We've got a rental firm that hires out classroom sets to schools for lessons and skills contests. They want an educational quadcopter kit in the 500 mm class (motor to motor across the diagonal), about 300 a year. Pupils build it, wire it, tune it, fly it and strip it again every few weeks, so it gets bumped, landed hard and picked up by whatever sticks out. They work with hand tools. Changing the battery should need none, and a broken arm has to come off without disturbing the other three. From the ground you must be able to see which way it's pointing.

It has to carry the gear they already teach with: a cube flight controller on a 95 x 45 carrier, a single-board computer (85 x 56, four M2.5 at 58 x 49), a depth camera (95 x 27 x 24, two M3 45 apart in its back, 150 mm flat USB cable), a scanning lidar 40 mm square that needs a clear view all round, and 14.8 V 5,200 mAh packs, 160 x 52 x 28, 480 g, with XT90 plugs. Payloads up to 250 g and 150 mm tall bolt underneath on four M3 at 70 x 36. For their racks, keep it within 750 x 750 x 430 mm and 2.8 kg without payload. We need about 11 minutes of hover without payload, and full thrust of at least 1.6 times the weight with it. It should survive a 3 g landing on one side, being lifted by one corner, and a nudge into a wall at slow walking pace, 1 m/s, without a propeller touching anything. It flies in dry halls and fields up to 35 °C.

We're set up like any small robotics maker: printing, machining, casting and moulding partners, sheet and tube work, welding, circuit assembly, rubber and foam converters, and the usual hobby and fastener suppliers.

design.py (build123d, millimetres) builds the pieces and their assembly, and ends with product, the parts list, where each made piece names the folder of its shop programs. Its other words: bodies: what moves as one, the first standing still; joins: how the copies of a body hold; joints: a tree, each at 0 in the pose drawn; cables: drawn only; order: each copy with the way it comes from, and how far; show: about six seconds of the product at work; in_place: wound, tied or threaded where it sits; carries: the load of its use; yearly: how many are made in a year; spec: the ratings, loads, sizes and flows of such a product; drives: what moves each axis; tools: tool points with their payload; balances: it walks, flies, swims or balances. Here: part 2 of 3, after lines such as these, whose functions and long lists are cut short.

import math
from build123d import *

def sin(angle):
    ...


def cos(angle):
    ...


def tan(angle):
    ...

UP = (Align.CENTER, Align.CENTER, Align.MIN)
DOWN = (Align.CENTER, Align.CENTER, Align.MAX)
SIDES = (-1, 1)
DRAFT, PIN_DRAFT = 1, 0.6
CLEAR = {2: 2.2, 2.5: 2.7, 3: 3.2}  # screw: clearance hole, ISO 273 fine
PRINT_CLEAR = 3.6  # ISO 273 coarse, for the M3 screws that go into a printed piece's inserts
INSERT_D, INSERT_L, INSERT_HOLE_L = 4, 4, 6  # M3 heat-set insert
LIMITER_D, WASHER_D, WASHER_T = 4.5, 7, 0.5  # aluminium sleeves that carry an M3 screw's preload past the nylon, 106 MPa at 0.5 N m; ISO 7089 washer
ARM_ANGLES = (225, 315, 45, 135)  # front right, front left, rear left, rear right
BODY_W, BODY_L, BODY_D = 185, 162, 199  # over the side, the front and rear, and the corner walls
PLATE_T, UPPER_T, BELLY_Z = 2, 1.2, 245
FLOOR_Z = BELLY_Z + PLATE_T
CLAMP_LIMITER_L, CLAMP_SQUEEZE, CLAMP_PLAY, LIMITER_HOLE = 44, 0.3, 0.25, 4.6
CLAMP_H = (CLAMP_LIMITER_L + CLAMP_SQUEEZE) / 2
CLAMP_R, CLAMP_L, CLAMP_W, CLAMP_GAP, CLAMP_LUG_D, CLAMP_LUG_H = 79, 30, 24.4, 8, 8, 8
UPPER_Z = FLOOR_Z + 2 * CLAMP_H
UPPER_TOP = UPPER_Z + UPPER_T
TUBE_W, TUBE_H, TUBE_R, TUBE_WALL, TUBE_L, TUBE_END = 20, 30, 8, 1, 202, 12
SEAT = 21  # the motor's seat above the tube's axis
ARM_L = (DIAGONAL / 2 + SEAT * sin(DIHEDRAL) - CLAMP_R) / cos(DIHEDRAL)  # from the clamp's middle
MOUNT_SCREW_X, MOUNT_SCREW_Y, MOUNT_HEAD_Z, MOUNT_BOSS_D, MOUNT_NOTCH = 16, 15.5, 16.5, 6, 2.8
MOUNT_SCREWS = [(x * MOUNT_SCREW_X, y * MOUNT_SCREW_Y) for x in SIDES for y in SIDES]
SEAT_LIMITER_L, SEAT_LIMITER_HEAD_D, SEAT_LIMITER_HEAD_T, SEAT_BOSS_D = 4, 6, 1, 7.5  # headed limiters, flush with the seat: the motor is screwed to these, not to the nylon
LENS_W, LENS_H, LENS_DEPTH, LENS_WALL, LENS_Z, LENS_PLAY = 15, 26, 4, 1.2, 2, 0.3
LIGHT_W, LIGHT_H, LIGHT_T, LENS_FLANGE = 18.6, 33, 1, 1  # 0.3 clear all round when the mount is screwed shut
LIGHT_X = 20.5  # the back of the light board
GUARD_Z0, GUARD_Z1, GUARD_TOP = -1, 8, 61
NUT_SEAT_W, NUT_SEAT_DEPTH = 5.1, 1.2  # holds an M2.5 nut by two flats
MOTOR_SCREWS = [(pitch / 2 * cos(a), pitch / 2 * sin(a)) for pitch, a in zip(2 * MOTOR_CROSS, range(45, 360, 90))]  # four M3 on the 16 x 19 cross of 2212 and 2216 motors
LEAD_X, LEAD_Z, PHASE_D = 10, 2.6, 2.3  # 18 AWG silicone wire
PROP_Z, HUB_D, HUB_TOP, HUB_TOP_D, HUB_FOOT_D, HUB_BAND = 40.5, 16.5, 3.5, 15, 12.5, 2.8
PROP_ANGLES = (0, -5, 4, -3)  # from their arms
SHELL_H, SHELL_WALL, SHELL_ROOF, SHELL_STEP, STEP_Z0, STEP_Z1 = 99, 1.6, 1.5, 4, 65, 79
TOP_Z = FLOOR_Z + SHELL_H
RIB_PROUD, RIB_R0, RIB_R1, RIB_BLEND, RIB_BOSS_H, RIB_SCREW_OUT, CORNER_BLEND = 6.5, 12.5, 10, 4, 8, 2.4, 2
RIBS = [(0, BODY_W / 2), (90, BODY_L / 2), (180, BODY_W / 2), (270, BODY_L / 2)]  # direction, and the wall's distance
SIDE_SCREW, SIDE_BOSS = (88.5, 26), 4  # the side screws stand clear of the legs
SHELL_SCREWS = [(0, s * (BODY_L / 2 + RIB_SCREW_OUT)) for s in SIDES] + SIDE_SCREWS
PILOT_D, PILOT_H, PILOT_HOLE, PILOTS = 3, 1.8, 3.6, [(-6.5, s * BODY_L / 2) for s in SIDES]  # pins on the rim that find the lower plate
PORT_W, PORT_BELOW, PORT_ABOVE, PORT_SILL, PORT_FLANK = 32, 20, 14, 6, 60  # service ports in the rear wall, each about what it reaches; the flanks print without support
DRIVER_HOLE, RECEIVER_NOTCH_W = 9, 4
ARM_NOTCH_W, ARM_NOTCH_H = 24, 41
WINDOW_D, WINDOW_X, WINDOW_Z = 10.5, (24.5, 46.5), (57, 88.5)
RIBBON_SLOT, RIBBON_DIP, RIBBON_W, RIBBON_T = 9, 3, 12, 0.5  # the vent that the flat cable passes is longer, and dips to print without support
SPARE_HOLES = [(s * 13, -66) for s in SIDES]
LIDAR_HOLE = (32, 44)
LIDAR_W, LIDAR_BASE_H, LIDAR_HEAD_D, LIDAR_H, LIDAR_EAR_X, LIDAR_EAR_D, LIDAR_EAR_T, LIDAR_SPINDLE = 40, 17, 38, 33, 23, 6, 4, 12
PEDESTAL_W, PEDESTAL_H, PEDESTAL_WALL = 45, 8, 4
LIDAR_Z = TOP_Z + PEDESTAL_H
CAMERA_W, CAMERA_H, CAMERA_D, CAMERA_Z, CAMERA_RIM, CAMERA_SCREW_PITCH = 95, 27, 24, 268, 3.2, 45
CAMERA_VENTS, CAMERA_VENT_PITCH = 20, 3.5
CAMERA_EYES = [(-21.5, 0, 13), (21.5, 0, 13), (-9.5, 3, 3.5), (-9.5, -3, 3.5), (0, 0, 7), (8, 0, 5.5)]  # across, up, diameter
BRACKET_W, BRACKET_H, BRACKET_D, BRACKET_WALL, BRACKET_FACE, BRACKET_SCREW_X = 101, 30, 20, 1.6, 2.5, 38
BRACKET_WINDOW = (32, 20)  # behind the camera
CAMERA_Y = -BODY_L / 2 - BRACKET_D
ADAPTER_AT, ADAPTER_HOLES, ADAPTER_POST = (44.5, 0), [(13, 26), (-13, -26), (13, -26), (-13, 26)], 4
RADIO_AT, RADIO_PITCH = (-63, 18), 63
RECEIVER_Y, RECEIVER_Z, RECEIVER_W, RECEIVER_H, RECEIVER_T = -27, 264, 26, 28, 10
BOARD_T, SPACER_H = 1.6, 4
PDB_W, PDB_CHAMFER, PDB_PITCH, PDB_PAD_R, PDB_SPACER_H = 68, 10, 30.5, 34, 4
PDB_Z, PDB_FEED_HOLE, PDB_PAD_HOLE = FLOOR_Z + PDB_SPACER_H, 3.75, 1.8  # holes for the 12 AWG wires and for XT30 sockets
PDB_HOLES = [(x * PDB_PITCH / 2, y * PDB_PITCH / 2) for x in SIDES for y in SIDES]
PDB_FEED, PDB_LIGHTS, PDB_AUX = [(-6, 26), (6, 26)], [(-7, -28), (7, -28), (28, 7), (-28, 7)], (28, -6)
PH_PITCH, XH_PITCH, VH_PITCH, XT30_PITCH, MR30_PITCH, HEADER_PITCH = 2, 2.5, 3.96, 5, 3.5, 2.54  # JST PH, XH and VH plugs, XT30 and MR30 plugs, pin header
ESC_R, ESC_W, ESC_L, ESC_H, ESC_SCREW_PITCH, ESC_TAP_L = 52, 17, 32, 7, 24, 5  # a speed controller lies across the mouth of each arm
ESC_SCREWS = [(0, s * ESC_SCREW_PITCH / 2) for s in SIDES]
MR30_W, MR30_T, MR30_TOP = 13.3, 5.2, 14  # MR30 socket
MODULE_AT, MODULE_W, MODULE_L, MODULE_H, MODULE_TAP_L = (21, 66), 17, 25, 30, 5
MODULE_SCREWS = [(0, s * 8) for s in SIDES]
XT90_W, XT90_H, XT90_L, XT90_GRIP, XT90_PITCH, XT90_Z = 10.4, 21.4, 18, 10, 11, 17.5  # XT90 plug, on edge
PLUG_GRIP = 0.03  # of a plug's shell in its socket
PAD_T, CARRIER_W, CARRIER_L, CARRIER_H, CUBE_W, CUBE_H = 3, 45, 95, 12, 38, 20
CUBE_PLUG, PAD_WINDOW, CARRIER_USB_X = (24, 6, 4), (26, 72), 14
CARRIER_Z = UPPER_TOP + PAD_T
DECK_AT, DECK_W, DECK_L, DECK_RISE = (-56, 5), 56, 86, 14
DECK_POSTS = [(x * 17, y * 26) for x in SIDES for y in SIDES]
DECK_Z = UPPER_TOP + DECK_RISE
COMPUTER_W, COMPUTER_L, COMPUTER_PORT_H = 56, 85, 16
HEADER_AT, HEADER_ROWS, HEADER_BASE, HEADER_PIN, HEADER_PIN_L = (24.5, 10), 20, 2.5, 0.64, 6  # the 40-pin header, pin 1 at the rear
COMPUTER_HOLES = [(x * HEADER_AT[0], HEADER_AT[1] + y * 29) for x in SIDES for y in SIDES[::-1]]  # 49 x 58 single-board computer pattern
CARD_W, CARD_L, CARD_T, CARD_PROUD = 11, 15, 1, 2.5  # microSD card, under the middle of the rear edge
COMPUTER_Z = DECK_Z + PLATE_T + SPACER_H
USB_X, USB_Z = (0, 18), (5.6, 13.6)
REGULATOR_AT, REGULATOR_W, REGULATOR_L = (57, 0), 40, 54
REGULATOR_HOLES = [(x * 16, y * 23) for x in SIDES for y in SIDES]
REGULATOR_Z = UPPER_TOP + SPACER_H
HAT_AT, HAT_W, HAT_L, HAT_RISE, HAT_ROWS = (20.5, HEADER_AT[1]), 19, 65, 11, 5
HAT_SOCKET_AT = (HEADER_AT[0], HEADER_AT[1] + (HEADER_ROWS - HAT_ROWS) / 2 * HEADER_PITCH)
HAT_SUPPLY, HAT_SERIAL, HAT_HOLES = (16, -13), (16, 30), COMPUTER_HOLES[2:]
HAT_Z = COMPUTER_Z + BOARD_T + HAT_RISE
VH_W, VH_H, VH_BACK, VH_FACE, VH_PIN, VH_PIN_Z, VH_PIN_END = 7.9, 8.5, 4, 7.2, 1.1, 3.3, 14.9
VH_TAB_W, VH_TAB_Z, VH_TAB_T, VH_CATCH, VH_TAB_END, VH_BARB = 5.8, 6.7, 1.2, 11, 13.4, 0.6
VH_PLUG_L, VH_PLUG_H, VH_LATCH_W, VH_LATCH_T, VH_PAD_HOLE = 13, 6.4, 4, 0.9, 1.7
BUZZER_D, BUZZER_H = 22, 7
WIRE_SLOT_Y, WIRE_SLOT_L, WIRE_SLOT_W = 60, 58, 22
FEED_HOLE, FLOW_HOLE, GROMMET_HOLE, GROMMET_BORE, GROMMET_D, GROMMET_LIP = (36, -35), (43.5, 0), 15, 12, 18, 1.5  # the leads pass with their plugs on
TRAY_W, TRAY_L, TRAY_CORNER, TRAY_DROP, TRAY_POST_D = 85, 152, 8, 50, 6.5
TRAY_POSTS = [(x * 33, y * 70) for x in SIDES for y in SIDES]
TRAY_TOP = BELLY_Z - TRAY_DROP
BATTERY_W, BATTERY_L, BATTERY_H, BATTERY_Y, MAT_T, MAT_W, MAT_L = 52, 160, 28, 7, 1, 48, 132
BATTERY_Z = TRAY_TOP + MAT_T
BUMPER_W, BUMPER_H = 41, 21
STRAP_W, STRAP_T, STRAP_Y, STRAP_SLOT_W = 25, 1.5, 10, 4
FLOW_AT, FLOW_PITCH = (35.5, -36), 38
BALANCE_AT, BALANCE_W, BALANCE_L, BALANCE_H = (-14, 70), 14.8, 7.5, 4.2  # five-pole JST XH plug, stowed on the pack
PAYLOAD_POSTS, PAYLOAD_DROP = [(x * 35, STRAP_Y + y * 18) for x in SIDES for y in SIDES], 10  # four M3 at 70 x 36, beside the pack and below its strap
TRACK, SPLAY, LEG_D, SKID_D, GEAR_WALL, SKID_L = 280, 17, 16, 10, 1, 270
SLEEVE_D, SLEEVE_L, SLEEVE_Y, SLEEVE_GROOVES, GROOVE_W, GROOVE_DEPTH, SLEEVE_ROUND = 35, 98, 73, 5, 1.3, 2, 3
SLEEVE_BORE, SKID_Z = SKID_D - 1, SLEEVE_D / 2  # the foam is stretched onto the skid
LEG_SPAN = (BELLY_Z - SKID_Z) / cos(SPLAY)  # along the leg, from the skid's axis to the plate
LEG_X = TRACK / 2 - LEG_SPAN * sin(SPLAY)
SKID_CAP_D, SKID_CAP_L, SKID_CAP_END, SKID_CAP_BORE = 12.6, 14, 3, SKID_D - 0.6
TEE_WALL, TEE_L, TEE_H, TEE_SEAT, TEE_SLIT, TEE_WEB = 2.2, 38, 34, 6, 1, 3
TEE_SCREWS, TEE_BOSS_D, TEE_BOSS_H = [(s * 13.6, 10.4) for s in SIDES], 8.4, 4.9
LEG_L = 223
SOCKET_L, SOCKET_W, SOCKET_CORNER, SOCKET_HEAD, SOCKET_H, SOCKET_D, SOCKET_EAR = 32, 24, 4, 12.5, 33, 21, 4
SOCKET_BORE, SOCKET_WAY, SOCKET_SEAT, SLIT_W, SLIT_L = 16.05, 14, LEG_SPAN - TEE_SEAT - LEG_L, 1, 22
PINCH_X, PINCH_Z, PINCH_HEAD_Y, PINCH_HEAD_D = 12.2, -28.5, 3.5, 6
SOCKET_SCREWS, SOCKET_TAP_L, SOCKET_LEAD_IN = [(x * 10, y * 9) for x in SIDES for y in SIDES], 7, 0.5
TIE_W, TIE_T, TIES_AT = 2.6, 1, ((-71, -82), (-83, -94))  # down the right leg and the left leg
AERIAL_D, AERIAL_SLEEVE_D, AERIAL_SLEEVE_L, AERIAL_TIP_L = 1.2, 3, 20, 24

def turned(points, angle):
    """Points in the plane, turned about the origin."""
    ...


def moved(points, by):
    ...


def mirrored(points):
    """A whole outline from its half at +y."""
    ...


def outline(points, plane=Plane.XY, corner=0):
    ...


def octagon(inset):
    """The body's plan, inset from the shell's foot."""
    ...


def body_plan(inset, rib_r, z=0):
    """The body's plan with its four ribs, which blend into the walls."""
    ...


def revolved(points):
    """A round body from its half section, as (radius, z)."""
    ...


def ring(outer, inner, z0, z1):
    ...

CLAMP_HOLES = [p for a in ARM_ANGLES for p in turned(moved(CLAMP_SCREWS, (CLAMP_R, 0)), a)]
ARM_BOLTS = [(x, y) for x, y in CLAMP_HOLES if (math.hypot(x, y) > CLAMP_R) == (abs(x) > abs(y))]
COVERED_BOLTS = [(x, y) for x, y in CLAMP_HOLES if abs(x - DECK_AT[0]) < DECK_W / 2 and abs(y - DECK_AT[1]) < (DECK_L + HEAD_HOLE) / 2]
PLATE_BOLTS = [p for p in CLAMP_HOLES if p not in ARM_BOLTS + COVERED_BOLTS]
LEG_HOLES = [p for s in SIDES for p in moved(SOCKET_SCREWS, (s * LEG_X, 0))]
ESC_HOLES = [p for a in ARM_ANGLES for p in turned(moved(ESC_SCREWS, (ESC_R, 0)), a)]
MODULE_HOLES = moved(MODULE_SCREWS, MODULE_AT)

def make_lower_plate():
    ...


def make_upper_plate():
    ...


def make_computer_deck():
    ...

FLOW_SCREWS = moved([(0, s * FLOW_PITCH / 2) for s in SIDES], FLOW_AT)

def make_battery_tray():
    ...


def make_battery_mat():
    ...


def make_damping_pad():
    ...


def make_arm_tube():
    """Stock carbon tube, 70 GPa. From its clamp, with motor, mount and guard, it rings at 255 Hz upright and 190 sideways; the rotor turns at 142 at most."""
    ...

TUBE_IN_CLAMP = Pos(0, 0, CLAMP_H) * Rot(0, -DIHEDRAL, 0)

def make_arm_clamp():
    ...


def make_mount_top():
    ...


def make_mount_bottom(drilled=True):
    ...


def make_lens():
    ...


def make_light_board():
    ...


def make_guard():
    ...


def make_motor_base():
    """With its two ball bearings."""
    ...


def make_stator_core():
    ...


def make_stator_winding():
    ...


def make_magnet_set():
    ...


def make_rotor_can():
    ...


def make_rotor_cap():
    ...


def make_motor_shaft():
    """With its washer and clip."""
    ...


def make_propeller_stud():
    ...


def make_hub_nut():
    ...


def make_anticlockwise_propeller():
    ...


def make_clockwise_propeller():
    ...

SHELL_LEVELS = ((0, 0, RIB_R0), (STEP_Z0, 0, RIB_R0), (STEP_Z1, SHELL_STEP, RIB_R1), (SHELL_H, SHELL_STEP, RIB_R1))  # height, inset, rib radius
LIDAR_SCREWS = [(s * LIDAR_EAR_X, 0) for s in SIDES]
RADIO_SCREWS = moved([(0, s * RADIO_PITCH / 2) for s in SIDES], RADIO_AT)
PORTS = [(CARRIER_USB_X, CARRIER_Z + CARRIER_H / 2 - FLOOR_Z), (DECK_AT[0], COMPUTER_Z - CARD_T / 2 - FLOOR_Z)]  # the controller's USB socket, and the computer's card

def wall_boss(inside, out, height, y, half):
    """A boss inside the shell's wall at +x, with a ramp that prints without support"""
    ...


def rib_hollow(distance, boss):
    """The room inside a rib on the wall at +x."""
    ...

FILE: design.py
def make_shell():
    with BuildPart() as p:
        loft([body_plan(inset, rib_r, z) for z, inset, rib_r in SHELL_LEVELS], ruled=True)
        loft([outline(octagon(inset + SHELL_WALL), Plane.XY.offset(min(z, SHELL_H - SHELL_ROOF))) for z, inset, _ in SHELL_LEVELS], ruled=True, mode=Mode.SUBTRACT)
        add([Rot(0, 0, a) * rib_hollow(wall, a % 180 == 90) for a, wall in RIBS], mode=Mode.SUBTRACT)
        with PolarLocations(0, 2):
            add(wall_boss(SIDE_SCREW[0] - SIDE_BOSS, BODY_W / 2 - 1, RIB_BOSS_H, SIDE_SCREW[1], SIDE_BOSS))
        with Locations(*SHELL_SCREWS):
            Cylinder(INSERT_D / 2, INSERT_HOLE_L, align=UP, mode=Mode.SUBTRACT)
        with Locations(*PILOTS):
            Cone(PILOT_D / 2 - 0.3, PILOT_D / 2, PILOT_H, align=DOWN)
        for a in ARM_ANGLES:
            with BuildSketch(Plane.YZ.rotated((0, 0, a)).offset(BODY_D / 2 - 5)):
                RectangleRounded(ARM_NOTCH_W, 2 * ARM_NOTCH_H, TUBE_R + 1)
            extrude(amount=10, mode=Mode.SUBTRACT)
        for way, rows in ((-1, WINDOW_Z), (1, WINDOW_Z[1:])):  # vents: two rows in front, one above the rear wall's ports
            with BuildSketch(Plane.XZ):
                with Locations(*[(s * x, z) for s in SIDES for x in WINDOW_X for z in rows]):
                    RegularPolygon(WINDOW_D / 2, 6)
            extrude(amount=BODY_L, dir=(0, way, 0), mode=Mode.SUBTRACT)
        with BuildSketch(Plane.XZ.offset(BODY_L / 4)):
            with Locations((-WINDOW_X[1], WINDOW_Z[1])):
                left, right, flat = -WINDOW_D / 4, RIBBON_SLOT + WINDOW_D / 4, WINDOW_D / 2 * cos(30)
                Polygon((left, -flat), (left + RIBBON_DIP, -flat - RIBBON_DIP), (right - RIBBON_DIP, -flat - RIBBON_DIP), (right, -flat), (right - left, 0), (right, flat), (left, flat), align=None)
            with Locations(*[(s * BRACKET_SCREW_X, CAMERA_Z - FLOOR_Z) for s in SIDES]):
                Circle(PRINT_CLEAR / 2)
        extrude(amount=BODY_L, mode=Mode.SUBTRACT)
        with BuildSketch(Plane.XZ.offset(-BODY_L / 4)):
            with Locations((MODULE_AT[0], XT90_Z)):  # the battery plug's way in
                RectangleRounded(XT90_W + 2, XT90_H + 2, 1)
            with Locations(*PORTS):
                knee = (PORT_W - PORT_SILL) / 2 * tan(PORT_FLANK) - PORT_BELOW
                Polygon(*[(x, z) for z, x in mirrored([(-PORT_BELOW, PORT_SILL / 2), (knee, PORT_W / 2), (PORT_ABOVE, PORT_W / 2)])][::-1], align=None)
            with Locations(*[(s * BRACKET_SCREW_X, CAMERA_Z - FLOOR_Z) for s in SIDES]):  # a straight driver's way to the bracket's screws
                RegularPolygon(DRIVER_HOLE / 2, 6)
        extrude(amount=BODY_L, dir=(0, 1, 0), mode=Mode.SUBTRACT)
        with Locations((BODY_W / 2, RECEIVER_Y, 0)):  # open to the rim, so that the shell lifts off the receiver's lead
            Box(8, RECEIVER_NOTCH_W, RECEIVER_Z - FLOOR_Z + RECEIVER_NOTCH_W / 2, align=UP, mode=Mode.SUBTRACT)
        with BuildSketch(Plane.XY.offset(SHELL_H)):
            with Locations(*LIDAR_SCREWS, *RADIO_SCREWS, *moved(ADAPTER_HOLES, ADAPTER_AT)):
                Circle(CLEAR[2.5] / 2)
            with Locations(*SPARE_HOLES):
                Circle(CLEAR[2] / 2)
            with Locations(LIDAR_HOLE):
                Circle(GROMMET_HOLE / 2)
        extrude(amount=-SHELL_ROOF, mode=Mode.SUBTRACT)
    return p.part


def make_camera_bracket():
    """z runs from the camera's back to the shell's front wall."""
    with BuildPart() as p:
        with BuildSketch():
            SlotOverall(BRACKET_W, BRACKET_H)
        extrude(amount=BRACKET_D)
        with BuildSketch(Plane.XY.offset(BRACKET_FACE)):
            SlotOverall(BRACKET_W - 2 * BRACKET_WALL, BRACKET_H - 2 * BRACKET_WALL)
            with GridLocations(2 * BRACKET_SCREW_X, 0, 2, 1):
                Circle(INSERT_D + 0.5, mode=Mode.SUBTRACT)
                Rectangle(BRACKET_WALL, BRACKET_H, mode=Mode.SUBTRACT)
        extrude(amount=BRACKET_D, mode=Mode.SUBTRACT)
        with BuildSketch(Plane.XZ) as seat:  # it sits over the shell's rib
            with Locations((0, BRACKET_D + RIB_R0 - RIB_PROUD)):
                Circle(RIB_R0 + 0.3)
            with Locations((0, BRACKET_D)):
                Rectangle(BRACKET_W, 2 * RIB_R0, align=(Align.CENTER, Align.MIN))
            fillet([v for v in seat.vertices() if 1 < abs(v.X) < RIB_R0], RIB_BLEND)
        extrude(amount=BRACKET_H, both=True, mode=Mode.SUBTRACT)
        with Locations(*[(s * BRACKET_SCREW_X, 0, BRACKET_D) for s in SIDES]):
            Hole(INSERT_D / 2, INSERT_HOLE_L)
        with GridLocations(CAMERA_SCREW_PITCH, 0, 2, 1):  # two M3 at 45, the back of a depth camera
            Hole(CLEAR[3] / 2)
        with BuildSketch():
            RectangleRounded(*BRACKET_WINDOW, 5)
        extrude(amount=BRACKET_FACE, mode=Mode.SUBTRACT)
    return p.part


def make_lidar_pedestal():
    with BuildPart() as p:
        with BuildSketch():
            RectangleRounded(PEDESTAL_W, PEDESTAL_W, 3)
            RectangleRounded(PEDESTAL_W - 2 * PEDESTAL_WALL, PEDESTAL_W - 2 * PEDESTAL_WALL, 3, mode=Mode.SUBTRACT)
            with Locations(*LIDAR_SCREWS):
                Circle(LIDAR_EAR_D / 2 + 0.4)
                Circle(CLEAR[2.5] / 2, mode=Mode.SUBTRACT)
        extrude(amount=PEDESTAL_H)
    return p.part


# ======== Landing gear

SOCKET_FACE = Plane.XY.rotated((0, SPLAY, 0))  # the face that bears on the lower plate


def socket_sleeve():
    """Outline of the socket's lower part: the sleeve, drawn out to an ear on each side."""
    r, x, y = SOCKET_D / 2, SOCKET_L / 2, SOCKET_EAR
    touch = math.degrees(math.atan2(y, x) + math.acos(r / math.hypot(x, y)))
    with BuildSketch() as s:
        Circle(r)
        Polygon(*mirrored([(-x, y), (-r * cos(touch), r * sin(touch)), (r * cos(touch), r * sin(touch)), (x, y)]), align=None)
    return s.sketch


def make_leg_socket():
    """z runs up the leg, from the point where its axis meets the plate; x points outward."""
    with BuildPart() as p:
        with BuildSketch(Plane.XY.offset(-SOCKET_HEAD)):
            RectangleRounded(SOCKET_L, SOCKET_W, SOCKET_CORNER)
        extrude(amount=2 * SOCKET_HEAD)
        split(bisect_by=SOCKET_FACE, keep=Keep.BOTTOM)
        extrude(Pos(0, 0, -SOCKET_H) * socket_sleeve(), amount=SOCKET_H - SOCKET_HEAD, dir=(0, 0, 1))
        add(revolved([(0, -SOCKET_H), (SOCKET_BORE / 2 + SOCKET_LEAD_IN, -SOCKET_H), (SOCKET_BORE / 2, SOCKET_LEAD_IN - SOCKET_H), (SOCKET_BORE / 2, -SOCKET_SEAT), (SOCKET_WAY / 2, -SOCKET_SEAT), (SOCKET_WAY / 2, SOCKET_HEAD), (0, SOCKET_HEAD)]), mode=Mode.SUBTRACT)
        with Locations((0, 0, -SOCKET_H)):
            Box(2 * SOCKET_L, SLIT_W, SLIT_L, align=UP, mode=Mode.SUBTRACT)
        with Locations(*[Pos(s * PINCH_X, 0, PINCH_Z) * Rot(-90, 0, 0) for s in SIDES]):
            Cylinder(3 / 2, SOCKET_W, align=DOWN, mode=Mode.SUBTRACT)
            Cylinder(CLEAR[3] / 2, SOCKET_W, align=UP, mode=Mode.SUBTRACT)
            with Locations((0, 0, PINCH_HEAD_Y)):
                Cylinder(PINCH_HEAD_D / 2, SOCKET_W, align=UP, mode=Mode.SUBTRACT)
        with Locations(SOCKET_FACE):
            with Locations(*SOCKET_SCREWS):
                Cylinder(3 / 2, SOCKET_TAP_L, align=DOWN, mode=Mode.SUBTRACT)
                Cylinder(2.5 / 2, SOCKET_TAP_L + 1.5, align=DOWN, mode=Mode.SUBTRACT)
    return p.part


def round_tube(diameter, length):
    """Stock carbon tube."""
    with BuildPart() as p:
        with BuildSketch():
            Circle(diameter / 2)
            Circle(diameter / 2 - GEAR_WALL, mode=Mode.SUBTRACT)
        extrude(amount=length)
    return p.part


def make_leg_tube():
    return round_tube(LEG_D, LEG_L)


def make_skid_tube():
    return round_tube(SKID_D, SKID_L)


def tee_body():
    """The tee before its seats and its slit are cut: x along the skid, y up the leg, z across the slit."""
    leg, skid, end = LEG_D / 2 + TEE_WALL, SKID_D / 2 + TEE_WALL, TEE_L / 2
    with BuildPart() as p:
        revolve(outline([(0, -1), (skid - 1, -1), (leg, TEE_SEAT - 1), (leg, TEE_H - 1), (leg - 1, TEE_H), (0, TEE_H)]), Axis.Y)
        revolve(outline([(-end, 0), (end, 0), (end, skid - 1), (end - 1, skid), (1 - end, skid), (-end, skid - 1)]), Axis.X)
        web = [(end - 1.5, skid - 1), (end - 1.5, TEE_SCREWS[0][1] + 3), (leg - 1, TEE_H - 4)]
        extrude(outline(web + [(-x, y) for x, y in web[::-1]]), amount=TEE_WEB, both=True)
        with Locations(*TEE_SCREWS):
            Cone(TEE_BOSS_D / 2, TEE_BOSS_D / 2 - 0.2, TEE_BOSS_H, align=UP)
        with BuildSketch(Plane.XY.offset(TEE_WEB)):  # pockets that hold the nuts
            with Locations(*TEE_SCREWS):
                RegularPolygon(NUT_SEAT_W / 2, 6, major_radius=False, rotation=30)
        extrude(amount=LEG_D, taper=-DRAFT, mode=Mode.SUBTRACT)
        with Locations(*TEE_SCREWS):
            Hole(CLEAR[2.5] / 2)
    return p.part


def tee_skid_seat(length=2 * TEE_L):
    with BuildPart() as p:
        Cylinder(SKID_D / 2, length, rotation=(0, 90, 0))
    return p.part


def tee_leg_seat(top=TEE_H):
    """The leg's seat with its lead-in, and the slit that runs down to the skid."""
    r, wide = LEG_D / 2, TEE_SLIT / 2 + top * tan(PIN_DRAFT)
    with BuildPart() as p:
        revolve(outline([(0, TEE_SEAT), (r, TEE_SEAT), (r, TEE_H - 0.5), (r + 0.5, TEE_H), (r + 0.5, top + 1), (0, top + 1)]), Axis.Y)
        extrude(outline(mirrored([(0, TEE_SLIT / 2), (top, wide)]), Plane.YZ), amount=TEE_L / 2, both=True)
    return p.part


def make_tee():
    with BuildPart() as p:
        add(tee_body())
        add(tee_skid_seat(), mode=Mode.SUBTRACT)
        add(tee_leg_seat(), mode=Mode.SUBTRACT)
    return p.part


SLEEVE_GROOVE_Z = [SLEEVE_L * (k + 1) / (SLEEVE_GROOVES + 1) for k in range(SLEEVE_GROOVES)]


def make_sleeve():
    with BuildPart() as p:
        Cylinder(SLEEVE_D / 2, SLEEVE_L, align=UP)
        fillet(p.edges().filter_by(GeomType.CIRCLE), SLEEVE_ROUND)
        for z in SLEEVE_GROOVE_Z:
            add(ring(SLEEVE_D + 2, SLEEVE_D - 2 * GROOVE_DEPTH, z - GROOVE_W / 2, z + GROOVE_W / 2), mode=Mode.SUBTRACT)
        Hole(SLEEVE_BORE / 2)
    return p.part


def make_skid_cap():
    with BuildPart() as p:
        Cone(SKID_CAP_D / 2, SKID_CAP_D / 2 - 0.15, SKID_CAP_L, align=UP)
        fillet(p.edges().sort_by(Axis.Z)[-1], SKID_CAP_END)
        Cylinder(SKID_CAP_BORE / 2, SKID_CAP_L - SKID_CAP_END, align=UP, mode=Mode.SUBTRACT)
    return p.part


# ======== Boards, bare

def pdb_outline():
    edge, short = PDB_W / 2, PDB_W / 2 - PDB_CHAMFER
    return mirrored([(-edge, short), (-short, edge), (short, edge), (edge, short)])


def plug_angle(at):
    """A plug lies along the board's nearest edge."""
    return 0 if abs(at[1]) > abs(at[0]) else 90 if at[0] > 0 else 270


def plug_pins(at, pitch):
    return moved(turned([(s * pitch / 2, 0) for s in SIDES], plug_angle(at)), at)


def make_distribution_board():
    with BuildPart() as p:
        extrude(outline(pdb_outline()), amount=BOARD_T, dir=(0, 0, 1))
        with Locations(*PDB_HOLES):
            Hole(CLEAR[3] / 2)
        with Locations(*PDB_FEED):
            Hole(PDB_FEED_HOLE / 2)
        with Locations(*[pad for a in ARM_ANGLES for pad in turned([(PDB_PAD_R, s * XT30_PITCH / 2) for s in SIDES], a)]):
            Hole(PDB_PAD_HOLE / 2)
    return p.part


def make_regulator_board():
    with BuildPart() as p:
        Box(REGULATOR_W, REGULATOR_L, BOARD_T, align=UP)
        with Locations(*REGULATOR_HOLES):
            Hole(CLEAR[2.5] / 2)
    return p.part


def make_header_board():
    with BuildPart() as p:
        with BuildSketch():
            with Locations(HAT_AT):
                RectangleRounded(HAT_W, HAT_L, 3)
        extrude(amount=BOARD_T)
        with Locations(*HAT_HOLES):
            Hole(CLEAR[2.5] / 2)
        with Locations(HAT_SUPPLY):
            with GridLocations(VH_PITCH, 0, 2, 1):
                Hole(VH_PAD_HOLE / 2)
    return p.part


# ======== Bought units

def slab(width, length, z0, z1, corner, at=(0, 0)):
    with BuildPart() as p:
        with BuildSketch(Plane.XY.offset(z0)):
            with Locations(at):
                RectangleRounded(width, length, corner)
        extrude(amount=z1 - z0)
    return p.part


def make_speed_controller():
    """x points out along the arm. Its aluminium case lies on the lower plate, on heat paste."""
    with BuildPart() as p:
        add(slab(ESC_W, ESC_L, 0, ESC_H, 2))
        chamfer(p.edges().group_by(Axis.Z)[-1], 0.5)
        add(slab(MR30_T, MR30_W, ESC_H, MR30_TOP, 1))
        with Locations((0, 0, MR30_TOP)):
            with GridLocations(0, MR30_PITCH, 1, 3):
                Hole(PHASE_D / 2 + 0.1, 1)
        with Locations(*ESC_SCREWS):
            Cylinder(2.5 / 2, ESC_TAP_L, align=UP, mode=Mode.SUBTRACT)
    return p.part


def make_lidar_base():
    with BuildPart() as p:
        add(slab(LIDAR_W, LIDAR_W, 0, LIDAR_BASE_H, 3))
        chamfer(p.edges().group_by(Axis.Z)[-1], 1)
        with BuildSketch():
            SlotOverall(2 * LIDAR_EAR_X + LIDAR_EAR_D, LIDAR_EAR_D)
        extrude(amount=LIDAR_EAR_T)
        with Locations(*LIDAR_SCREWS):
            Hole(CLEAR[2.5] / 2)
        with Locations((0, 0, LIDAR_BASE_H)):
            Hole(LIDAR_SPINDLE / 2 + 0.03, 8)
    return p.part


def make_lidar_head():
    with BuildPart() as p:
        with Locations((0, 0, LIDAR_BASE_H + 0.5)):
            Cylinder(LIDAR_HEAD_D / 2, LIDAR_H - LIDAR_BASE_H - 0.5, align=UP)
        fillet(p.edges().sort_by(Axis.Z)[-1], 1.2)
        with Locations((0, 0, LIDAR_BASE_H - 8)):
            Cylinder(LIDAR_SPINDLE / 2, 9, align=UP)
        with BuildSketch(Plane.XZ.offset(LIDAR_HEAD_D / 2 - 2)):  # window for the laser and its receiver
            with Locations((0, (LIDAR_BASE_H + LIDAR_H) / 2)):
                RectangleRounded(12, 8, 2)
        extrude(amount=3, mode=Mode.SUBTRACT)
    return p.part


def camera_face():
    with BuildSketch(Plane.XY.offset(CAMERA_D - 2)) as s:
        SlotOverall(CAMERA_W - 2 * CAMERA_RIM, CAMERA_H - 2 * CAMERA_RIM)
    return s.sketch


def make_camera_case():
    """z runs from its back to its front, y up."""
    with BuildPart() as p:
        with BuildSketch():
            SlotOverall(CAMERA_W, CAMERA_H)
        extrude(amount=CAMERA_D)
        fillet(p.edges().group_by(Axis.Z)[-1], 1.5)
        fillet(p.edges().group_by(Axis.Z)[0], 3)
        extrude(camera_face(), amount=2, mode=Mode.SUBTRACT)
        with Locations((0, CAMERA_H / 2, 8)):
            with GridLocations(CAMERA_VENT_PITCH, 0, CAMERA_VENTS, 1):
                Box(1.4, 3, 5, mode=Mode.SUBTRACT)
        with GridLocations(CAMERA_SCREW_PITCH, 0, 2, 1):
            Cylinder(3 / 2, 5, align=UP, mode=Mode.SUBTRACT)
        with Locations((-CAMERA_W / 2, 0, CAMERA_D / 2 - 2)):  # USB-C socket
            Box(12, 2.6 - PLUG_GRIP, 8.4, mode=Mode.SUBTRACT)
    return p.part


def make_camera_optics():
    with BuildPart() as p:
        with Locations((0, 0, CAMERA_D - 2)):
            Box(2 * CAMERA_EYES[1][0], 7, 0.6, align=UP)
        for x, y, d in CAMERA_EYES:
            with Locations((x, y, CAMERA_D - 2)):
                Cylinder(d / 2, 1.4, align=UP)
    return p.part


def make_camera_front():
    with BuildPart() as p:
        extrude(camera_face(), amount=1.6)
        add(make_camera_optics(), mode=Mode.SUBTRACT)
        for x, y, d in CAMERA_EYES:
            with Locations((x, y)):
                Hole(d / 2)
    return p.part


USB_MOUTH = Vector(DECK_AT[0] + USB_X[1], DECK_AT[1] - COMPUTER_L / 2 - 2, COMPUTER_Z + USB_Z[1])
CAMERA_MOUTH = Vector(-CAMERA_W / 2, CAMERA_Y - CAMERA_D / 2 + 2, CAMERA_Z)
# The flat cable's middle line, and how far it has twisted there. Route and plugs take 148 of its 150: drawn right out of the vent, its loop is still too short to reach the propeller
RIBBON = [(USB_MOUTH + (0, -8, 0), 0), ((-39, -60.5, 330.5), 0), ((-40, -72, 335), 0), ((-40, -80, 335.2), 0), ((-42, -87, 328), 0), ((-46.5, -93, 314), 12), ((-52.5, -101, 297), 48),
          ((-60, -108, 283), 80), ((-62.5, -110.5, 273.5), 90), (CAMERA_MOUTH + (-10, 0, 0.6), 90), (CAMERA_MOUTH + (-5, 0, 0), 90)]


def make_camera_cable():
    path = Edge.make_spline([Vector(point) for point, _ in RIBBON], [Vector(0, -1, 0), Vector(1, 0, 0)], parameters=list(range(len(RIBBON))))
    sections = []
    for k in range(3 * (len(RIBBON) - 1) + 1):
        i, part = min(k // 3, len(RIBBON) - 2), k / 3 - min(k // 3, len(RIBBON) - 2)
        twist = RIBBON[i][1] * (1 - part) + RIBBON[i + 1][1] * part
        place = path.param_at_point(Vector(path.geom_adaptor().Value(k / 3)))
        along, across = path.tangent_at(place), Vector(cos(twist), sin(twist), 0)
        sections.append(Wire.make_rect(RIBBON_W, RIBBON_T, Plane(path @ place, across - along * across.dot(along), along)))
    with BuildPart() as p:
        add(Solid.make_loft(sections))
        with Locations(USB_MOUTH):  # USB-A plug
            with Locations((0, -4.5, 0)):
                Box(14, 9, 6)
            with Locations((0, 4, 0)):
                Box(12, 8, 4.5)
        with Locations(CAMERA_MOUTH):  # USB-C plug
            with Locations((-3, 0, 0)):
                Box(6, RIBBON_W + 0.6, 5)
            with Locations((3, 0, 0)):
                Box(6, 8.4, 2.6)
    return p.part


def make_carrier():
    with BuildPart() as p:
        add(slab(CARRIER_W, CARRIER_L, 0, CARRIER_H, 4))
        chamfer(p.edges().group_by(Axis.Z)[-1], 1)
        with Locations((0, 0, CARRIER_H)):
            with Locations((0, -27), (0, -39), (0, 27)):  # keyed sockets
                with GridLocations(13, 0, 3, 1):
                    Box(10, 4.5, 2, align=DOWN, mode=Mode.SUBTRACT)
            Box(*CUBE_PLUG, align=DOWN, mode=Mode.SUBTRACT)
            with Locations((0, 39)):  # motor outputs
                Box(36, 8, 2, align=DOWN, mode=Mode.SUBTRACT)
        with Locations((CARRIER_USB_X, CARRIER_L / 2, CARRIER_H / 2)):  # USB-C socket
            Box(8.4, 12, 2.6, mode=Mode.SUBTRACT)
    return p.part


def make_cube():
    with BuildPart() as p:
        add(slab(CUBE_W, CUBE_W, CARRIER_H, CARRIER_H + CUBE_H, 3))
        chamfer(p.edges().group_by(Axis.Z)[-1], 2)
        with Locations((0, 0, CARRIER_H)):
            Box(*CUBE_PLUG, align=DOWN)
    return p.part


def make_computer():
    front = -COMPUTER_L / 2 - 2
    with BuildPart() as p:
        add(slab(COMPUTER_W, COMPUTER_L, 0, BOARD_T, 3))
        for x in USB_X:
            add(slab(14.5, 17, BOARD_T, BOARD_T + COMPUTER_PORT_H, 0.5, (x, front + 8.5)))
            with Locations(*[(x, front + 4, z) for z in USB_Z]):
                Box(12, 8, 4.5 - PLUG_GRIP, mode=Mode.SUBTRACT)
        add(slab(16, 21, BOARD_T, 15, 0.5, (-18, front + 10.5)))  # network socket
        add(slab(2 * HEADER_PITCH, HEADER_ROWS * HEADER_PITCH, BOARD_T, BOARD_T + HEADER_BASE, 0.5, HEADER_AT))  # pin header
        with Locations((*HEADER_AT, BOARD_T + HEADER_BASE)):
            with GridLocations(HEADER_PITCH, HEADER_PITCH, 2, HEADER_ROWS):
                Box(HEADER_PIN, HEADER_PIN, HEADER_PIN_L, align=UP)
        add(slab(CARD_W + 1, 11.4, -CARD_T - 0.4, 0, 0.5, (0, COMPUTER_L / 2 - 7.4)))  # card slot
        add(slab(CARD_W, CARD_L, -CARD_T, -0.2, 0.8, (0, COMPUTER_L / 2 + CARD_PROUD - CARD_L / 2)))  # card
        add(slab(38, 46, BOARD_T, 5, 2, (-1, 10)))  # cooler
        with Locations((-1, 22, 5)):
            with GridLocations(4, 0, 9, 1):
                Box(1.2, 20, 6, align=UP)
        add(ring(22, 19, 5, 11).moved(Pos(-1, -1, 0)))
        with Locations((-1, -1, 5)):
            Cylinder(4, 5, align=UP)
        with Locations(*COMPUTER_HOLES):
            Hole(CLEAR[2.5] / 2)
    return p.part


def make_header_socket():
    """It hangs from z = 0."""
    with BuildPart() as p:
        Box(2 * HEADER_PITCH, HAT_ROWS * HEADER_PITCH, HAT_RISE - HEADER_BASE, align=DOWN)
        with Locations((0, 0, HEADER_BASE - HAT_RISE)):
            with GridLocations(HEADER_PITCH, HEADER_PITCH, 2, HAT_ROWS):
                Box(HEADER_PIN - PLUG_GRIP, HEADER_PIN - PLUG_GRIP, HEADER_PIN_L + 1, align=UP, mode=Mode.SUBTRACT)
    return p.part


def profile_bar(points, width):
    """A bar across x, from its outline as (y, z)."""
    with BuildPart() as p:
        extrude(outline(points, Plane.YZ), amount=width / 2, both=True)
    return p.part


def make_supply_socket():
    """Its tab keys the plug, and carries the barb for the plug's latch."""
    top, half = VH_TAB_Z + VH_TAB_T, VH_PIN / 2
    with BuildPart() as p:
        add(profile_bar([(VH_BACK, 0), (VH_FACE, 0), (VH_FACE, VH_H), (VH_BACK, VH_H)], VH_W))
        add(profile_bar([(VH_FACE, VH_TAB_Z), (VH_TAB_END, VH_TAB_Z), (VH_TAB_END, top), (VH_CATCH + VH_BARB, top + VH_BARB), (VH_CATCH, top + VH_BARB), (VH_CATCH, top), (VH_FACE, top)], VH_TAB_W))
        with GridLocations(VH_PITCH, 0, 2, 1):
            add(profile_bar([(-half, 0), (half, 0), (half, VH_PIN_Z - half), (VH_PIN_END, VH_PIN_Z - half), (VH_PIN_END, VH_PIN_Z + half), (-half, VH_PIN_Z + half)], VH_PIN))
    return p.part


def make_supply_plug():
    end, hook, under = VH_FACE + VH_PLUG_L, VH_TAB_Z + VH_TAB_T + 0.05, VH_TAB_Z + VH_TAB_T + VH_BARB + 0.1
    root, nose, body = end - 2, VH_CATCH - 2, VH_PIN_Z + VH_PLUG_H / 2
    with BuildPart() as p:
        with Locations((0, VH_FACE + VH_PLUG_L / 2, VH_PIN_Z)):
            Box(VH_W, VH_PLUG_L, VH_PLUG_H)
        add(profile_bar([(end, body), (end, under + VH_LATCH_T), (nose, under + VH_LATCH_T), (nose, under), (nose + 1, hook), (VH_CATCH - 0.05, hook), (VH_CATCH - 0.05, under), (root, under), (root, body)], VH_LATCH_W))
        with Locations(*[(s * VH_PITCH / 2, VH_FACE, VH_PIN_Z) for s in SIDES]):
            Box(VH_PIN, 2 * (VH_PIN_END + 1 - VH_FACE), VH_PIN, mode=Mode.SUBTRACT)
    return p.part

def make_lidar_adapter():
    """It hangs from z = 0."""
    with BuildPart() as p:
        add(slab(32, 58, -ADAPTER_POST - BOARD_T, -ADAPTER_POST, 3))
        add(slab(9, 6, -ADAPTER_POST - 6, -ADAPTER_POST, 0.5, (-3, 26)))
        add(slab(9, 7, -ADAPTER_POST - 5, -ADAPTER_POST, 0.5, (0, -25.5)))
        add(slab(7, 7, -ADAPTER_POST - 2.6, -ADAPTER_POST, 0.5))
        with Locations(*ADAPTER_HOLES[:2]):
            Cylinder(2.5, ADAPTER_POST, align=DOWN)
            Hole(2.5 / 2)
    return p.part


def make_telemetry_radio():
    with BuildPart() as p:
        add(slab(20, RADIO_PITCH + 7, -4, 0, 3))
        add(slab(18, 40, -7, -4, 1))
        with GridLocations(0, RADIO_PITCH, 1, 2):
            Hole(2.5 / 2)
    return p.part


def make_receiver():
    with BuildPart() as p:
        add(slab(RECEIVER_H, RECEIVER_W, 0, RECEIVER_T, 3))
        chamfer(p.edges().group_by(Axis.Z)[-1], 1.5)
    return p.part


def make_buzzer():
    with BuildPart() as p:
        Cylinder(BUZZER_D / 2, BUZZER_H, align=UP)
        with Locations((0, 0, BUZZER_H)):
            Hole(1.5, 2)
    return p.part


def make_flow_module():
    """It hangs from z = 0 and looks down."""
    with BuildPart() as p:
        add(slab(11, FLOW_PITCH + 7, -4, 0, 3))
        add(slab(5, 3, -5.5, -4, 0.5, (0, 6)))  # range finder
        with Locations((0, -6, -4)):  # lens
            Cylinder(3.5, 4, align=DOWN)
        with GridLocations(0, FLOW_PITCH, 1, 2):
            Hole(2 / 2)
    return p.part


def make_power_module():
    with BuildPart() as p:
        add(slab(MODULE_W, MODULE_L, 0, MODULE_H, 1))
        with Locations((0, (MODULE_L - XT90_GRIP) / 2, XT90_Z)):  # XT90 socket
            Box(XT90_W - 2 - PLUG_GRIP, XT90_GRIP, XT90_H - 2, mode=Mode.SUBTRACT)
        with Locations(*MODULE_SCREWS):
            Cylinder(3 / 2, MODULE_TAP_L, align=UP, mode=Mode.SUBTRACT)
    return p.part


def make_battery_plug():
    """y = 0 is the socket's mouth."""
    with BuildPart() as p:
        with Locations((0, XT90_L / 2, 0)):
            Box(XT90_W, XT90_L, XT90_H)
        chamfer(p.edges().filter_by(Axis.Y).group_by(Axis.Z)[-1], 2)
        with Locations((0, -XT90_GRIP / 2, 0)):
            Box(XT90_W - 2, XT90_GRIP, XT90_H - 2)
    return p.part


def make_balance_plug():
    with BuildPart() as p:
        Box(BALANCE_W, BALANCE_L, BALANCE_H, align=UP)
        with Locations((0, -BALANCE_L / 2, BALANCE_H / 2)):
            with GridLocations(XH_PITCH, 0, 5, 1):
                Box(1, 6, 1, mode=Mode.SUBTRACT)
    return p.part


def make_battery():
    with BuildPart() as p:
        Box(BATTERY_W, BATTERY_L, BATTERY_H, align=UP)
        fillet(p.edges(), 2)
    return p.part


def make_grommet(panel):
    with BuildPart() as p:
        add(ring(GROMMET_D, GROMMET_BORE, -GROMMET_LIP, panel + GROMMET_LIP))
        add(ring(GROMMET_D + 1, GROMMET_HOLE, 0, panel), mode=Mode.SUBTRACT)
    return p.part


def make_bumper():
    with BuildPart() as p:
        with BuildSketch():
            SlotOverall(BUMPER_W, BUMPER_H)
        extrude(amount=1)
    return p.part


def make_strap():
    height = PLATE_T + MAT_T + BATTERY_H
    with BuildPart() as p:
        with BuildSketch(Plane.XZ):
            with Locations((0, height / 2)):
                RectangleRounded(BATTERY_W + 2 * STRAP_T, height + 2 * STRAP_T, STRAP_T)
                Rectangle(BATTERY_W, height, mode=Mode.SUBTRACT)
        extrude(amount=STRAP_W / 2, both=True)
    return p.part


AERIAL_X = -(LEG_D + AERIAL_D) / 2 - 0.2


def make_cable_tie():
    with BuildPart() as p:
        with BuildSketch():
            Circle(LEG_D / 2 + TIE_T)
            with Locations((AERIAL_X, 0)):
                Circle(AERIAL_D / 2 + 0.3 + TIE_T)
            Circle(LEG_D / 2, mode=Mode.SUBTRACT)
            with Locations((AERIAL_X + 0.3, 0)):
                Circle(AERIAL_D / 2 + 0.6, mode=Mode.SUBTRACT)
        extrude(amount=TIE_W / 2, both=True)
        with Locations((LEG_D / 2 + 2.5, 0)):
            Box(4.4, 4.4, 4.4)
            Box(4.2, TIE_T, TIE_W, align=(Align.MIN, Align.CENTER, Align.CENTER))  # the stub of its tail
    return p.part


# ======== Standard parts

def screw(d, length, head_d, head_h, key, dome=0):
    """Origin under the head. dome: how much a button or pan head's top is rounded."""
    with BuildPart() as p:
        Cylinder(head_d / 2, head_h, align=UP)
        fillet(p.edges().sort_by(Axis.Z)[-1], dome or d / 10)
        Cylinder(d / 2, length, align=DOWN)
        with BuildSketch(Plane.XY.offset(head_h)):
            RegularPolygon(key / 2, 6, major_radius=False)
        extrude(amount=-0.55 * head_h, mode=Mode.SUBTRACT)
    return p.part


def cap_screw(d, length):  # ISO 4762
    return screw(d, length, *{2: (3.8, 2, 1.5), 2.5: (4.5, 2.5, 2), 3: (5.5, 3, 2.5)}[d])


def button_screw(d, length):  # ISO 7380
    return screw(d, length, *{2.5: (4.7, 1.4, 1.5, 1.15), 3: (5.7, 1.65, 2, 1.4)}[d])


def lock_nut(d):  # ISO 10511
    flats, body, height = {2.5: (5, 2, 2.75), 3: (5.5, 2.4, 4)}[d]
    with BuildPart() as p:
        with BuildSketch():
            RegularPolygon(flats / 2, 6, major_radius=False)
        extrude(amount=body)
        with Locations((0, 0, body)):
            Cone(flats / 2 - 0.15, 0.4 * flats, height - body, align=UP)
        Hole(d / 2)
    return p.part


def make_seat_limiter():
    """It hangs from the motor's seat. Its knurl is left off"""
    with BuildPart() as p:
        add(ring(LIMITER_D, CLEAR[3], -SEAT_LIMITER_L, 0))
        add(ring(SEAT_LIMITER_HEAD_D, CLEAR[3], -SEAT_LIMITER_L, SEAT_LIMITER_HEAD_T - SEAT_LIMITER_L))
    return p.part


def standoff(flats, length, round_body=False):
    with BuildPart() as p:
        with BuildSketch():
            Circle(flats / 2) if round_body else RegularPolygon(flats / 2, 6, major_radius=False)
            Circle(3 / 2, mode=Mode.SUBTRACT)
        extrude(amount=length)
    return p.part


# ======== Places

FLIP = Rot(180, 0, 0)
CLAMPS = [Rot(0, 0, a) * Pos(CLAMP_R, 0, FLOOR_Z) for a in ARM_ANGLES]
ARMS = [c * TUBE_IN_CLAMP * Pos(ARM_L, 0, 0) for c in CLAMPS]
MOTORS = [a * Pos(0, 0, SEAT) for a in ARMS]
PROPS = [m * Pos(0, 0, PROP_Z) * Rot(0, 0, a) for m, a in zip(MOTORS, PROP_ANGLES)]
LIGHTS = [a * Plane((LIGHT_X, 0, LENS_Z), (0, 0, 1), (1, 0, 0)).location for a in ARMS]
ESCS = [Rot(0, 0, a) * Pos(ESC_R, 0, FLOOR_Z) for a in ARM_ANGLES]
FRONT, REAR, ANTICLOCKWISE, CLOCKWISE, GREEN, RED = (0, 1), (2, 3), (0, 2), (1, 3), (0, 3), (1, 2)
LEGS = [Rot(0, 0, a) * Pos(LEG_X, 0, BELLY_Z) * Rot(0, -SPLAY, 0) for a in (180, 0)]
TEES = [leg * Plane((0, 0, -LEG_SPAN), (0, -1, 0), (-1, 0, 0)).location for leg in LEGS]
SKIDS = [Plane((s * TRACK / 2, 0, SKID_Z), (1, 0, 0), (0, end, 0)).location for end in SIDES for s in SIDES]  # front ends, then rear ends
CAMERA = Plane((0, CAMERA_Y, CAMERA_Z), (1, 0, 0), (0, -1, 0)).location
BRACKET = Plane((0, CAMERA_Y, CAMERA_Z), (1, 0, 0), (0, 1, 0)).location
ROOF_Z = TOP_Z - SHELL_ROOF
HAT = Pos(*DECK_AT, HAT_Z)
SUPPLY = HAT * Pos(*HAT_SUPPLY, BOARD_T)
PLUG_AT = Vector(MODULE_AT[0], MODULE_AT[1] + MODULE_L / 2, FLOOR_Z + XT90_Z)


def at(points, z, turn=Location()):
    return [Pos(x, y, z) * turn for x, y in points]


def each(part, places, which=None):
    return [place * part for k, place in enumerate(places) if which is None or k in which]


def on(places, spots):
    return [place * spot for place in places for spot in spots]


if __name__ == "__main__":
    clamp, mount_top, mount_bottom, guard, lens, light = make_arm_clamp(), make_mount_top(), make_mount_bottom(), make_guard(), make_lens(), make_light_board()
    stud, hub_nut, sleeve = make_propeller_stud(), make_hub_nut(), make_sleeve()
    m3_nut, m25_nut, m3x6, insert = lock_nut(3), lock_nut(2.5), button_screw(3, 6), ring(INSERT_D, 3, -INSERT_L, 0)
    deck_posts, computer_holes, regulator_holes = moved(DECK_POSTS, DECK_AT), moved(COMPUTER_HOLES, DECK_AT), moved(REGULATOR_HOLES, REGULATOR_AT)
    bracket_holes, hat_holes = [(s * BRACKET_SCREW_X, 0) for s in SIDES], moved(HAT_HOLES, DECK_AT)
    assembly = Compound(children=[
        Pos(0, 0, BELLY_Z) * make_lower_plate(),  # Lower plate-1
        Pos(0, 0, UPPER_Z) * make_upper_plate(),  # Upper plate-1
        Pos(*FLOW_HOLE, BELLY_Z) * make_grommet(PLATE_T),  # Grommet-1
        Pos(*FEED_HOLE, UPPER_Z) * make_grommet(UPPER_T),  # Upper grommet-1
        *each(clamp, CLAMPS + on(CLAMPS, [Pos(0, 0, 2 * CLAMP_H) * Rot(0, 180, 0)])),  # Arm clamp
        *each(ring(LIMITER_D, CLEAR[3], 0, CLAMP_LIMITER_L), at(CLAMP_HOLES, FLOOR_Z)),  # Clamp limiter
        *each(ring(WASHER_D, CLEAR[3], 0, WASHER_T), at(ARM_BOLTS, UPPER_Z)),  # Clamp washer
        *each(cap_screw(3, 55), at(ARM_BOLTS, UPPER_Z + WASHER_T) + at(PLATE_BOLTS, UPPER_TOP) + at(COVERED_BOLTS, BELLY_Z, FLIP)),  # Clamp screw
        *each(m3_nut, at(ARM_BOLTS + PLATE_BOLTS, BELLY_Z, FLIP) + at(COVERED_BOLTS, UPPER_TOP)),  # Clamp nut
        *each(make_arm_tube(), ARMS),  # Arm tube
        *each(make_speed_controller(), ESCS),  # Speed controller
        *each(button_screw(2.5, 6), at(ESC_HOLES, BELLY_Z, FLIP)),  # Speed controller screw
        *each(mount_top, ARMS, FRONT),  # Front mount top
        *each(mount_top, ARMS, REAR),  # Rear mount top
        *each(mount_bottom, ARMS, FRONT),  # Front mount bottom
        *each(mount_bottom, ARMS, REAR),  # Rear mount bottom
        *each(guard, ARMS, FRONT),  # Front guard
        *each(guard, ARMS, REAR),  # Rear guard
        *each(cap_screw(2.5, 20), on(ARMS, at(MOUNT_SCREWS, MOUNT_HEAD_Z))),  # Mount screw
        *each(m25_nut, on(ARMS, at(MOUNT_SCREWS, GUARD_Z0 + NUT_SEAT_DEPTH, FLIP * Rot(0, 0, 30)))),  # Mount nut
        *each(lens, on(LIGHTS, [Pos(0, 0, LIGHT_T)]), GREEN),  # Green lens
        *each(lens, on(LIGHTS, [Pos(0, 0, LIGHT_T)]), RED),  # Red lens
        *each(light, LIGHTS, GREEN),  # Green light board
        *each(light, LIGHTS, RED),  # Red light board
        *each(make_motor_base(), MOTORS),  # Motor base
        *each(make_seat_limiter(), on(MOTORS, at(MOTOR_SCREWS, 0))),  # Seat limiter
        *each(button_screw(3, 8), on(MOTORS, at(MOTOR_SCREWS, -SEAT_LIMITER_L, FLIP))),  # Motor screw
        *each(make_stator_core(), MOTORS),  # Stator core
        *each(make_stator_winding(), MOTORS),  # Stator winding
        *each(make_motor_shaft(), MOTORS),  # Motor shaft
        *each(make_rotor_can(), MOTORS),  # Rotor can
        *each(make_magnet_set(), MOTORS),  # Magnet set
        *each(make_rotor_cap(), MOTORS),  # Rotor cap
        *each(stud, MOTORS, ANTICLOCKWISE),  # Right hand stud
        *each(stud, MOTORS, CLOCKWISE),  # Left hand stud
        *each(make_anticlockwise_propeller(), PROPS, ANTICLOCKWISE),  # Anticlockwise propeller
        *each(make_clockwise_propeller(), PROPS, CLOCKWISE),  # Clockwise propeller
        *each(hub_nut, PROPS, ANTICLOCKWISE),  # Right hand hub nut
        *each(hub_nut, PROPS, CLOCKWISE),  # Left hand hub nut
        *each(make_leg_socket(), LEGS),  # Leg socket
        *each(cap_screw(3, 8), at(LEG_HOLES, FLOOR_Z)),  # Socket screw
        *each(cap_screw(3, 8), on(LEGS, [Pos(s * PINCH_X, PINCH_HEAD_Y, PINCH_Z) * Rot(-90, 0, 0) for s in SIDES])),  # Pinch screw
        *each(make_leg_tube(), on(LEGS, [Pos(0, 0, TEE_SEAT - LEG_SPAN)])),  # Leg tube
        *each(make_tee(), TEES),  # Tee
        *each(cap_screw(2.5, 10), on(TEES, at(TEE_SCREWS, -TEE_WEB, FLIP))),  # Tee screw
        *each(m25_nut, on(TEES, at(TEE_SCREWS, TEE_WEB, Rot(0, 0, 30)))),  # Tee nut
        *each(make_skid_tube(), on(SKIDS[:2], [Pos(0, 0, -SKID_L / 2)])),  # Skid tube
        *each(sleeve, on(SKIDS[:2], [Pos(0, 0, SLEEVE_Y - SLEEVE_L / 2)])),  # Front sleeve
        *each(sleeve, on(SKIDS[2:], [Pos(0, 0, SLEEVE_Y - SLEEVE_L / 2)])),  # Rear sleeve
        *each(make_skid_cap(), on(SKIDS, [Pos(0, 0, SKID_L / 2 + SKID_CAP_END - SKID_CAP_L)])),  # Skid cap
        *each(make_cable_tie(), [leg * Pos(0, 0, z) for leg, ties in zip(LEGS, TIES_AT) for z in ties]),  # Cable tie
        Pos(0, 0, TRAY_TOP - PLATE_T) * make_battery_tray(),  # Battery tray-1
        *each(standoff(TRAY_POST_D, TRAY_DROP, True), at(TRAY_POSTS, TRAY_TOP)),  # Tray standoff
        *each(button_screw(3, 8), at(TRAY_POSTS, FLOOR_Z) + at(TRAY_POSTS, TRAY_TOP - PLATE_T, FLIP)),  # Tray screw
        *each(standoff(5.5, PAYLOAD_DROP), at(PAYLOAD_POSTS, TRAY_TOP - PLATE_T, FLIP)),  # Payload standoff
        *each(m3x6, at(PAYLOAD_POSTS, TRAY_TOP)),  # Payload screw
        Pos(0, 0, TRAY_TOP) * make_battery_mat(),  # Battery mat-1
        Pos(0, BATTERY_Y, BATTERY_Z) * make_battery(),  # Battery-1
        Pos(*BALANCE_AT, BATTERY_Z + BATTERY_H) * make_balance_plug(),  # Balance plug-1
        Pos(0, BATTERY_Y - BATTERY_L / 2, BATTERY_Z + BATTERY_H / 2) * Rot(90, 0, 0) * make_bumper(),  # Battery bumper-1
        Pos(0, STRAP_Y, TRAY_TOP - PLATE_T) * make_strap(),  # Battery strap-1
        Pos(PLUG_AT) * make_battery_plug(),  # Battery plug-1
        Pos(*FLOW_AT, TRAY_TOP - PLATE_T) * make_flow_module(),  # Flow module-1
        *each(cap_screw(2, 5), at(FLOW_SCREWS, TRAY_TOP)),  # Module screw
        Pos(*MODULE_AT, FLOOR_Z) * make_power_module(),  # Power module-1
        *each(m3x6, at(MODULE_HOLES, BELLY_Z, FLIP)),  # Power module screw
        Pos(0, 0, PDB_Z) * make_distribution_board(),  # Distribution board-1
        *each(ring(6, CLEAR[3], 0, PDB_SPACER_H), at(PDB_HOLES, FLOOR_Z)),  # Distribution spacer
        *each(button_screw(3, 12), at(PDB_HOLES, BELLY_Z, FLIP)),  # Distribution screw
        *each(m3_nut, at(PDB_HOLES, PDB_Z + BOARD_T)),  # Distribution nut
        Pos(0, 0, UPPER_TOP) * make_damping_pad(),  # Damping pad-1
        Pos(0, 0, CARRIER_Z) * make_carrier(),  # Controller carrier-1
        Pos(0, 0, CARRIER_Z) * make_cube(),  # Controller cube-1
        Pos(*DECK_AT, UPPER_TOP) * make_buzzer(),  # Buzzer-1
        Pos(*DECK_AT, DECK_Z) * make_computer_deck(),  # Computer deck-1
        *each(standoff(5.5, DECK_RISE), at(deck_posts, UPPER_TOP)),  # Deck standoff
        *each(m3x6, at(deck_posts, DECK_Z + PLATE_T) + at(deck_posts, UPPER_Z, FLIP)),  # Deck screw
        Pos(*DECK_AT, COMPUTER_Z) * make_computer(),  # Computer-1
        Pos(*REGULATOR_AT, REGULATOR_Z) * make_regulator_board(),  # Regulator board-1
        *each(ring(5, CLEAR[2.5], -SPACER_H, 0), at(computer_holes, COMPUTER_Z) + at(regulator_holes, REGULATOR_Z)),  # Board spacer
        *each(cap_screw(2.5, 12), at(computer_holes[:2], COMPUTER_Z + BOARD_T) + at(regulator_holes, REGULATOR_Z + BOARD_T)),  # Board screw
        HAT * make_header_board(),  # Header board-1
        HAT * Pos(*HAT_SOCKET_AT) * make_header_socket(),  # Header socket-1
        SUPPLY * make_supply_socket(),  # Supply socket-1
        SUPPLY * make_supply_plug(),  # Supply plug-1
        *each(ring(5, CLEAR[2.5], -HAT_RISE, 0), at(hat_holes, HAT_Z)),  # Header spacer
        *each(cap_screw(2.5, 25), at(hat_holes, HAT_Z + BOARD_T)),  # Header screw
        *each(m25_nut, at(computer_holes, DECK_Z, FLIP) + at(regulator_holes, UPPER_Z, FLIP)),  # Board nut
        Pos(0, 0, FLOOR_Z) * make_shell(),  # Shell-1
        *each(insert, at(SHELL_SCREWS, FLOOR_Z, FLIP) + on([BRACKET], at(bracket_holes, BRACKET_D))),  # Insert
        *each(m3x6, at(SHELL_SCREWS, BELLY_Z, FLIP)),  # Shell screw
        BRACKET * make_camera_bracket(),  # Camera bracket-1
        *each(m3x6, on([BRACKET], at(bracket_holes, BRACKET_D + SHELL_WALL))),  # Bracket screw
        CAMERA * make_camera_case(),  # Camera case-1
        CAMERA * make_camera_front(),  # Camera front-1
        CAMERA * make_camera_optics(),  # Camera optics-1
        *each(m3x6, on([BRACKET], at([(s * CAMERA_SCREW_PITCH / 2, 0) for s in SIDES], BRACKET_FACE))),  # Camera screw
        Pos(0, 0, 0) * make_camera_cable(),  # Camera cable-1
        Pos(*LIDAR_HOLE, ROOF_Z) * make_grommet(SHELL_ROOF),  # Roof grommet-1
        Pos(0, 0, TOP_Z) * make_lidar_pedestal(),  # Lidar pedestal-1
        Pos(0, 0, LIDAR_Z) * make_lidar_base(),  # Lidar base-1
        Pos(0, 0, LIDAR_Z) * make_lidar_head(),  # Lidar head-1
        *each(cap_screw(2.5, 18), at(LIDAR_SCREWS, LIDAR_Z + LIDAR_EAR_T)),  # Lidar screw
        *each(m25_nut, at(LIDAR_SCREWS, ROOF_Z, FLIP)),  # Lidar nut
        Pos(*ADAPTER_AT, ROOF_Z) * make_lidar_adapter(),  # Lidar adapter-1
        *each(cap_screw(2.5, 6), at(moved(ADAPTER_HOLES[:2], ADAPTER_AT), TOP_Z)),  # Adapter screw
        Pos(*RADIO_AT, ROOF_Z) * make_telemetry_radio(),  # Telemetry radio-1
        *each(button_screw(2.5, 6), at(RADIO_SCREWS, TOP_Z)),  # Radio screw
        Pos(BODY_W / 2, RECEIVER_Y, RECEIVER_Z) * Rot(0, 90, 0) * make_receiver(),  # Receiver-1
    ])


# ======== Cables

BEND = 3.1  # diameters


def lead(d, finish, *corners):
    """A cable on the frame, along straight runs between its corners, each bent to a little over three diameters."""
    corners = [Vector(c) for c in corners]
    ways = [(b - a).normalized() for a, b in zip(corners, corners[1:])]
    points = [(corners[0], ways[0])]
    for corner, a, b in zip(corners[1:], ways, ways[1:]):
        half, radius = a.get_angle(b) / 2, BEND * d
        middle = corner + (b - a).normalized() * radius * (1 / cos(half) - 1)
        points += [(corner - a * radius * tan(half), a), *([(middle, (a + b).normalized())] if half > 25 else []), (corner + b * radius * tan(half), b)]
    points.append((corners[-1], ways[-1]))
    points = [p for k, p in enumerate(points) if k in (0, len(points) - 1) or (p[0] - points[k - 1][0]).length > 0.5 and (p[0] - corners[-1]).length > 0.5]
    return {"d": d, "finish": finish, "through": [["frame", [round(v, 2) for v in p], [round(v, 3) for v in way]] for p, way in points]}


def spot(place, *xyz):
    return (place * Pos(*xyz)).position


PDB_TOP, REGULATOR_TOP, SOCKETS_Z, HAT_TOP = PDB_Z + BOARD_T, REGULATOR_Z + BOARD_T, CARRIER_Z + CARRIER_H - 2, HAT_Z + BOARD_T
SIGNAL_X, MODULE_LEAD_X = (-14, -11, -8, -17), -4  # these leads rise on the aircraft's right of the rear slot, clear of the way to the controller's USB socket
RED_WIRE, BLACK_WIRE, WHITE_WIRE = "red rubber", "black rubber", "white rubber"
POLES_OF = tuple(zip(SIDES, (RED_WIRE, BLACK_WIRE)))  # plus, then minus


def to_controller(x, y):
    """From under the upper plate, up through a slot and down into the carrier's socket at x, y."""
    slot = math.copysign(WIRE_SLOT_Y - 2, y)
    return (x, slot, UPPER_Z - 7), (x, slot, SOCKETS_Z + 9), (x, y, SOCKETS_Z + 9), (x, y, SOCKETS_Z)
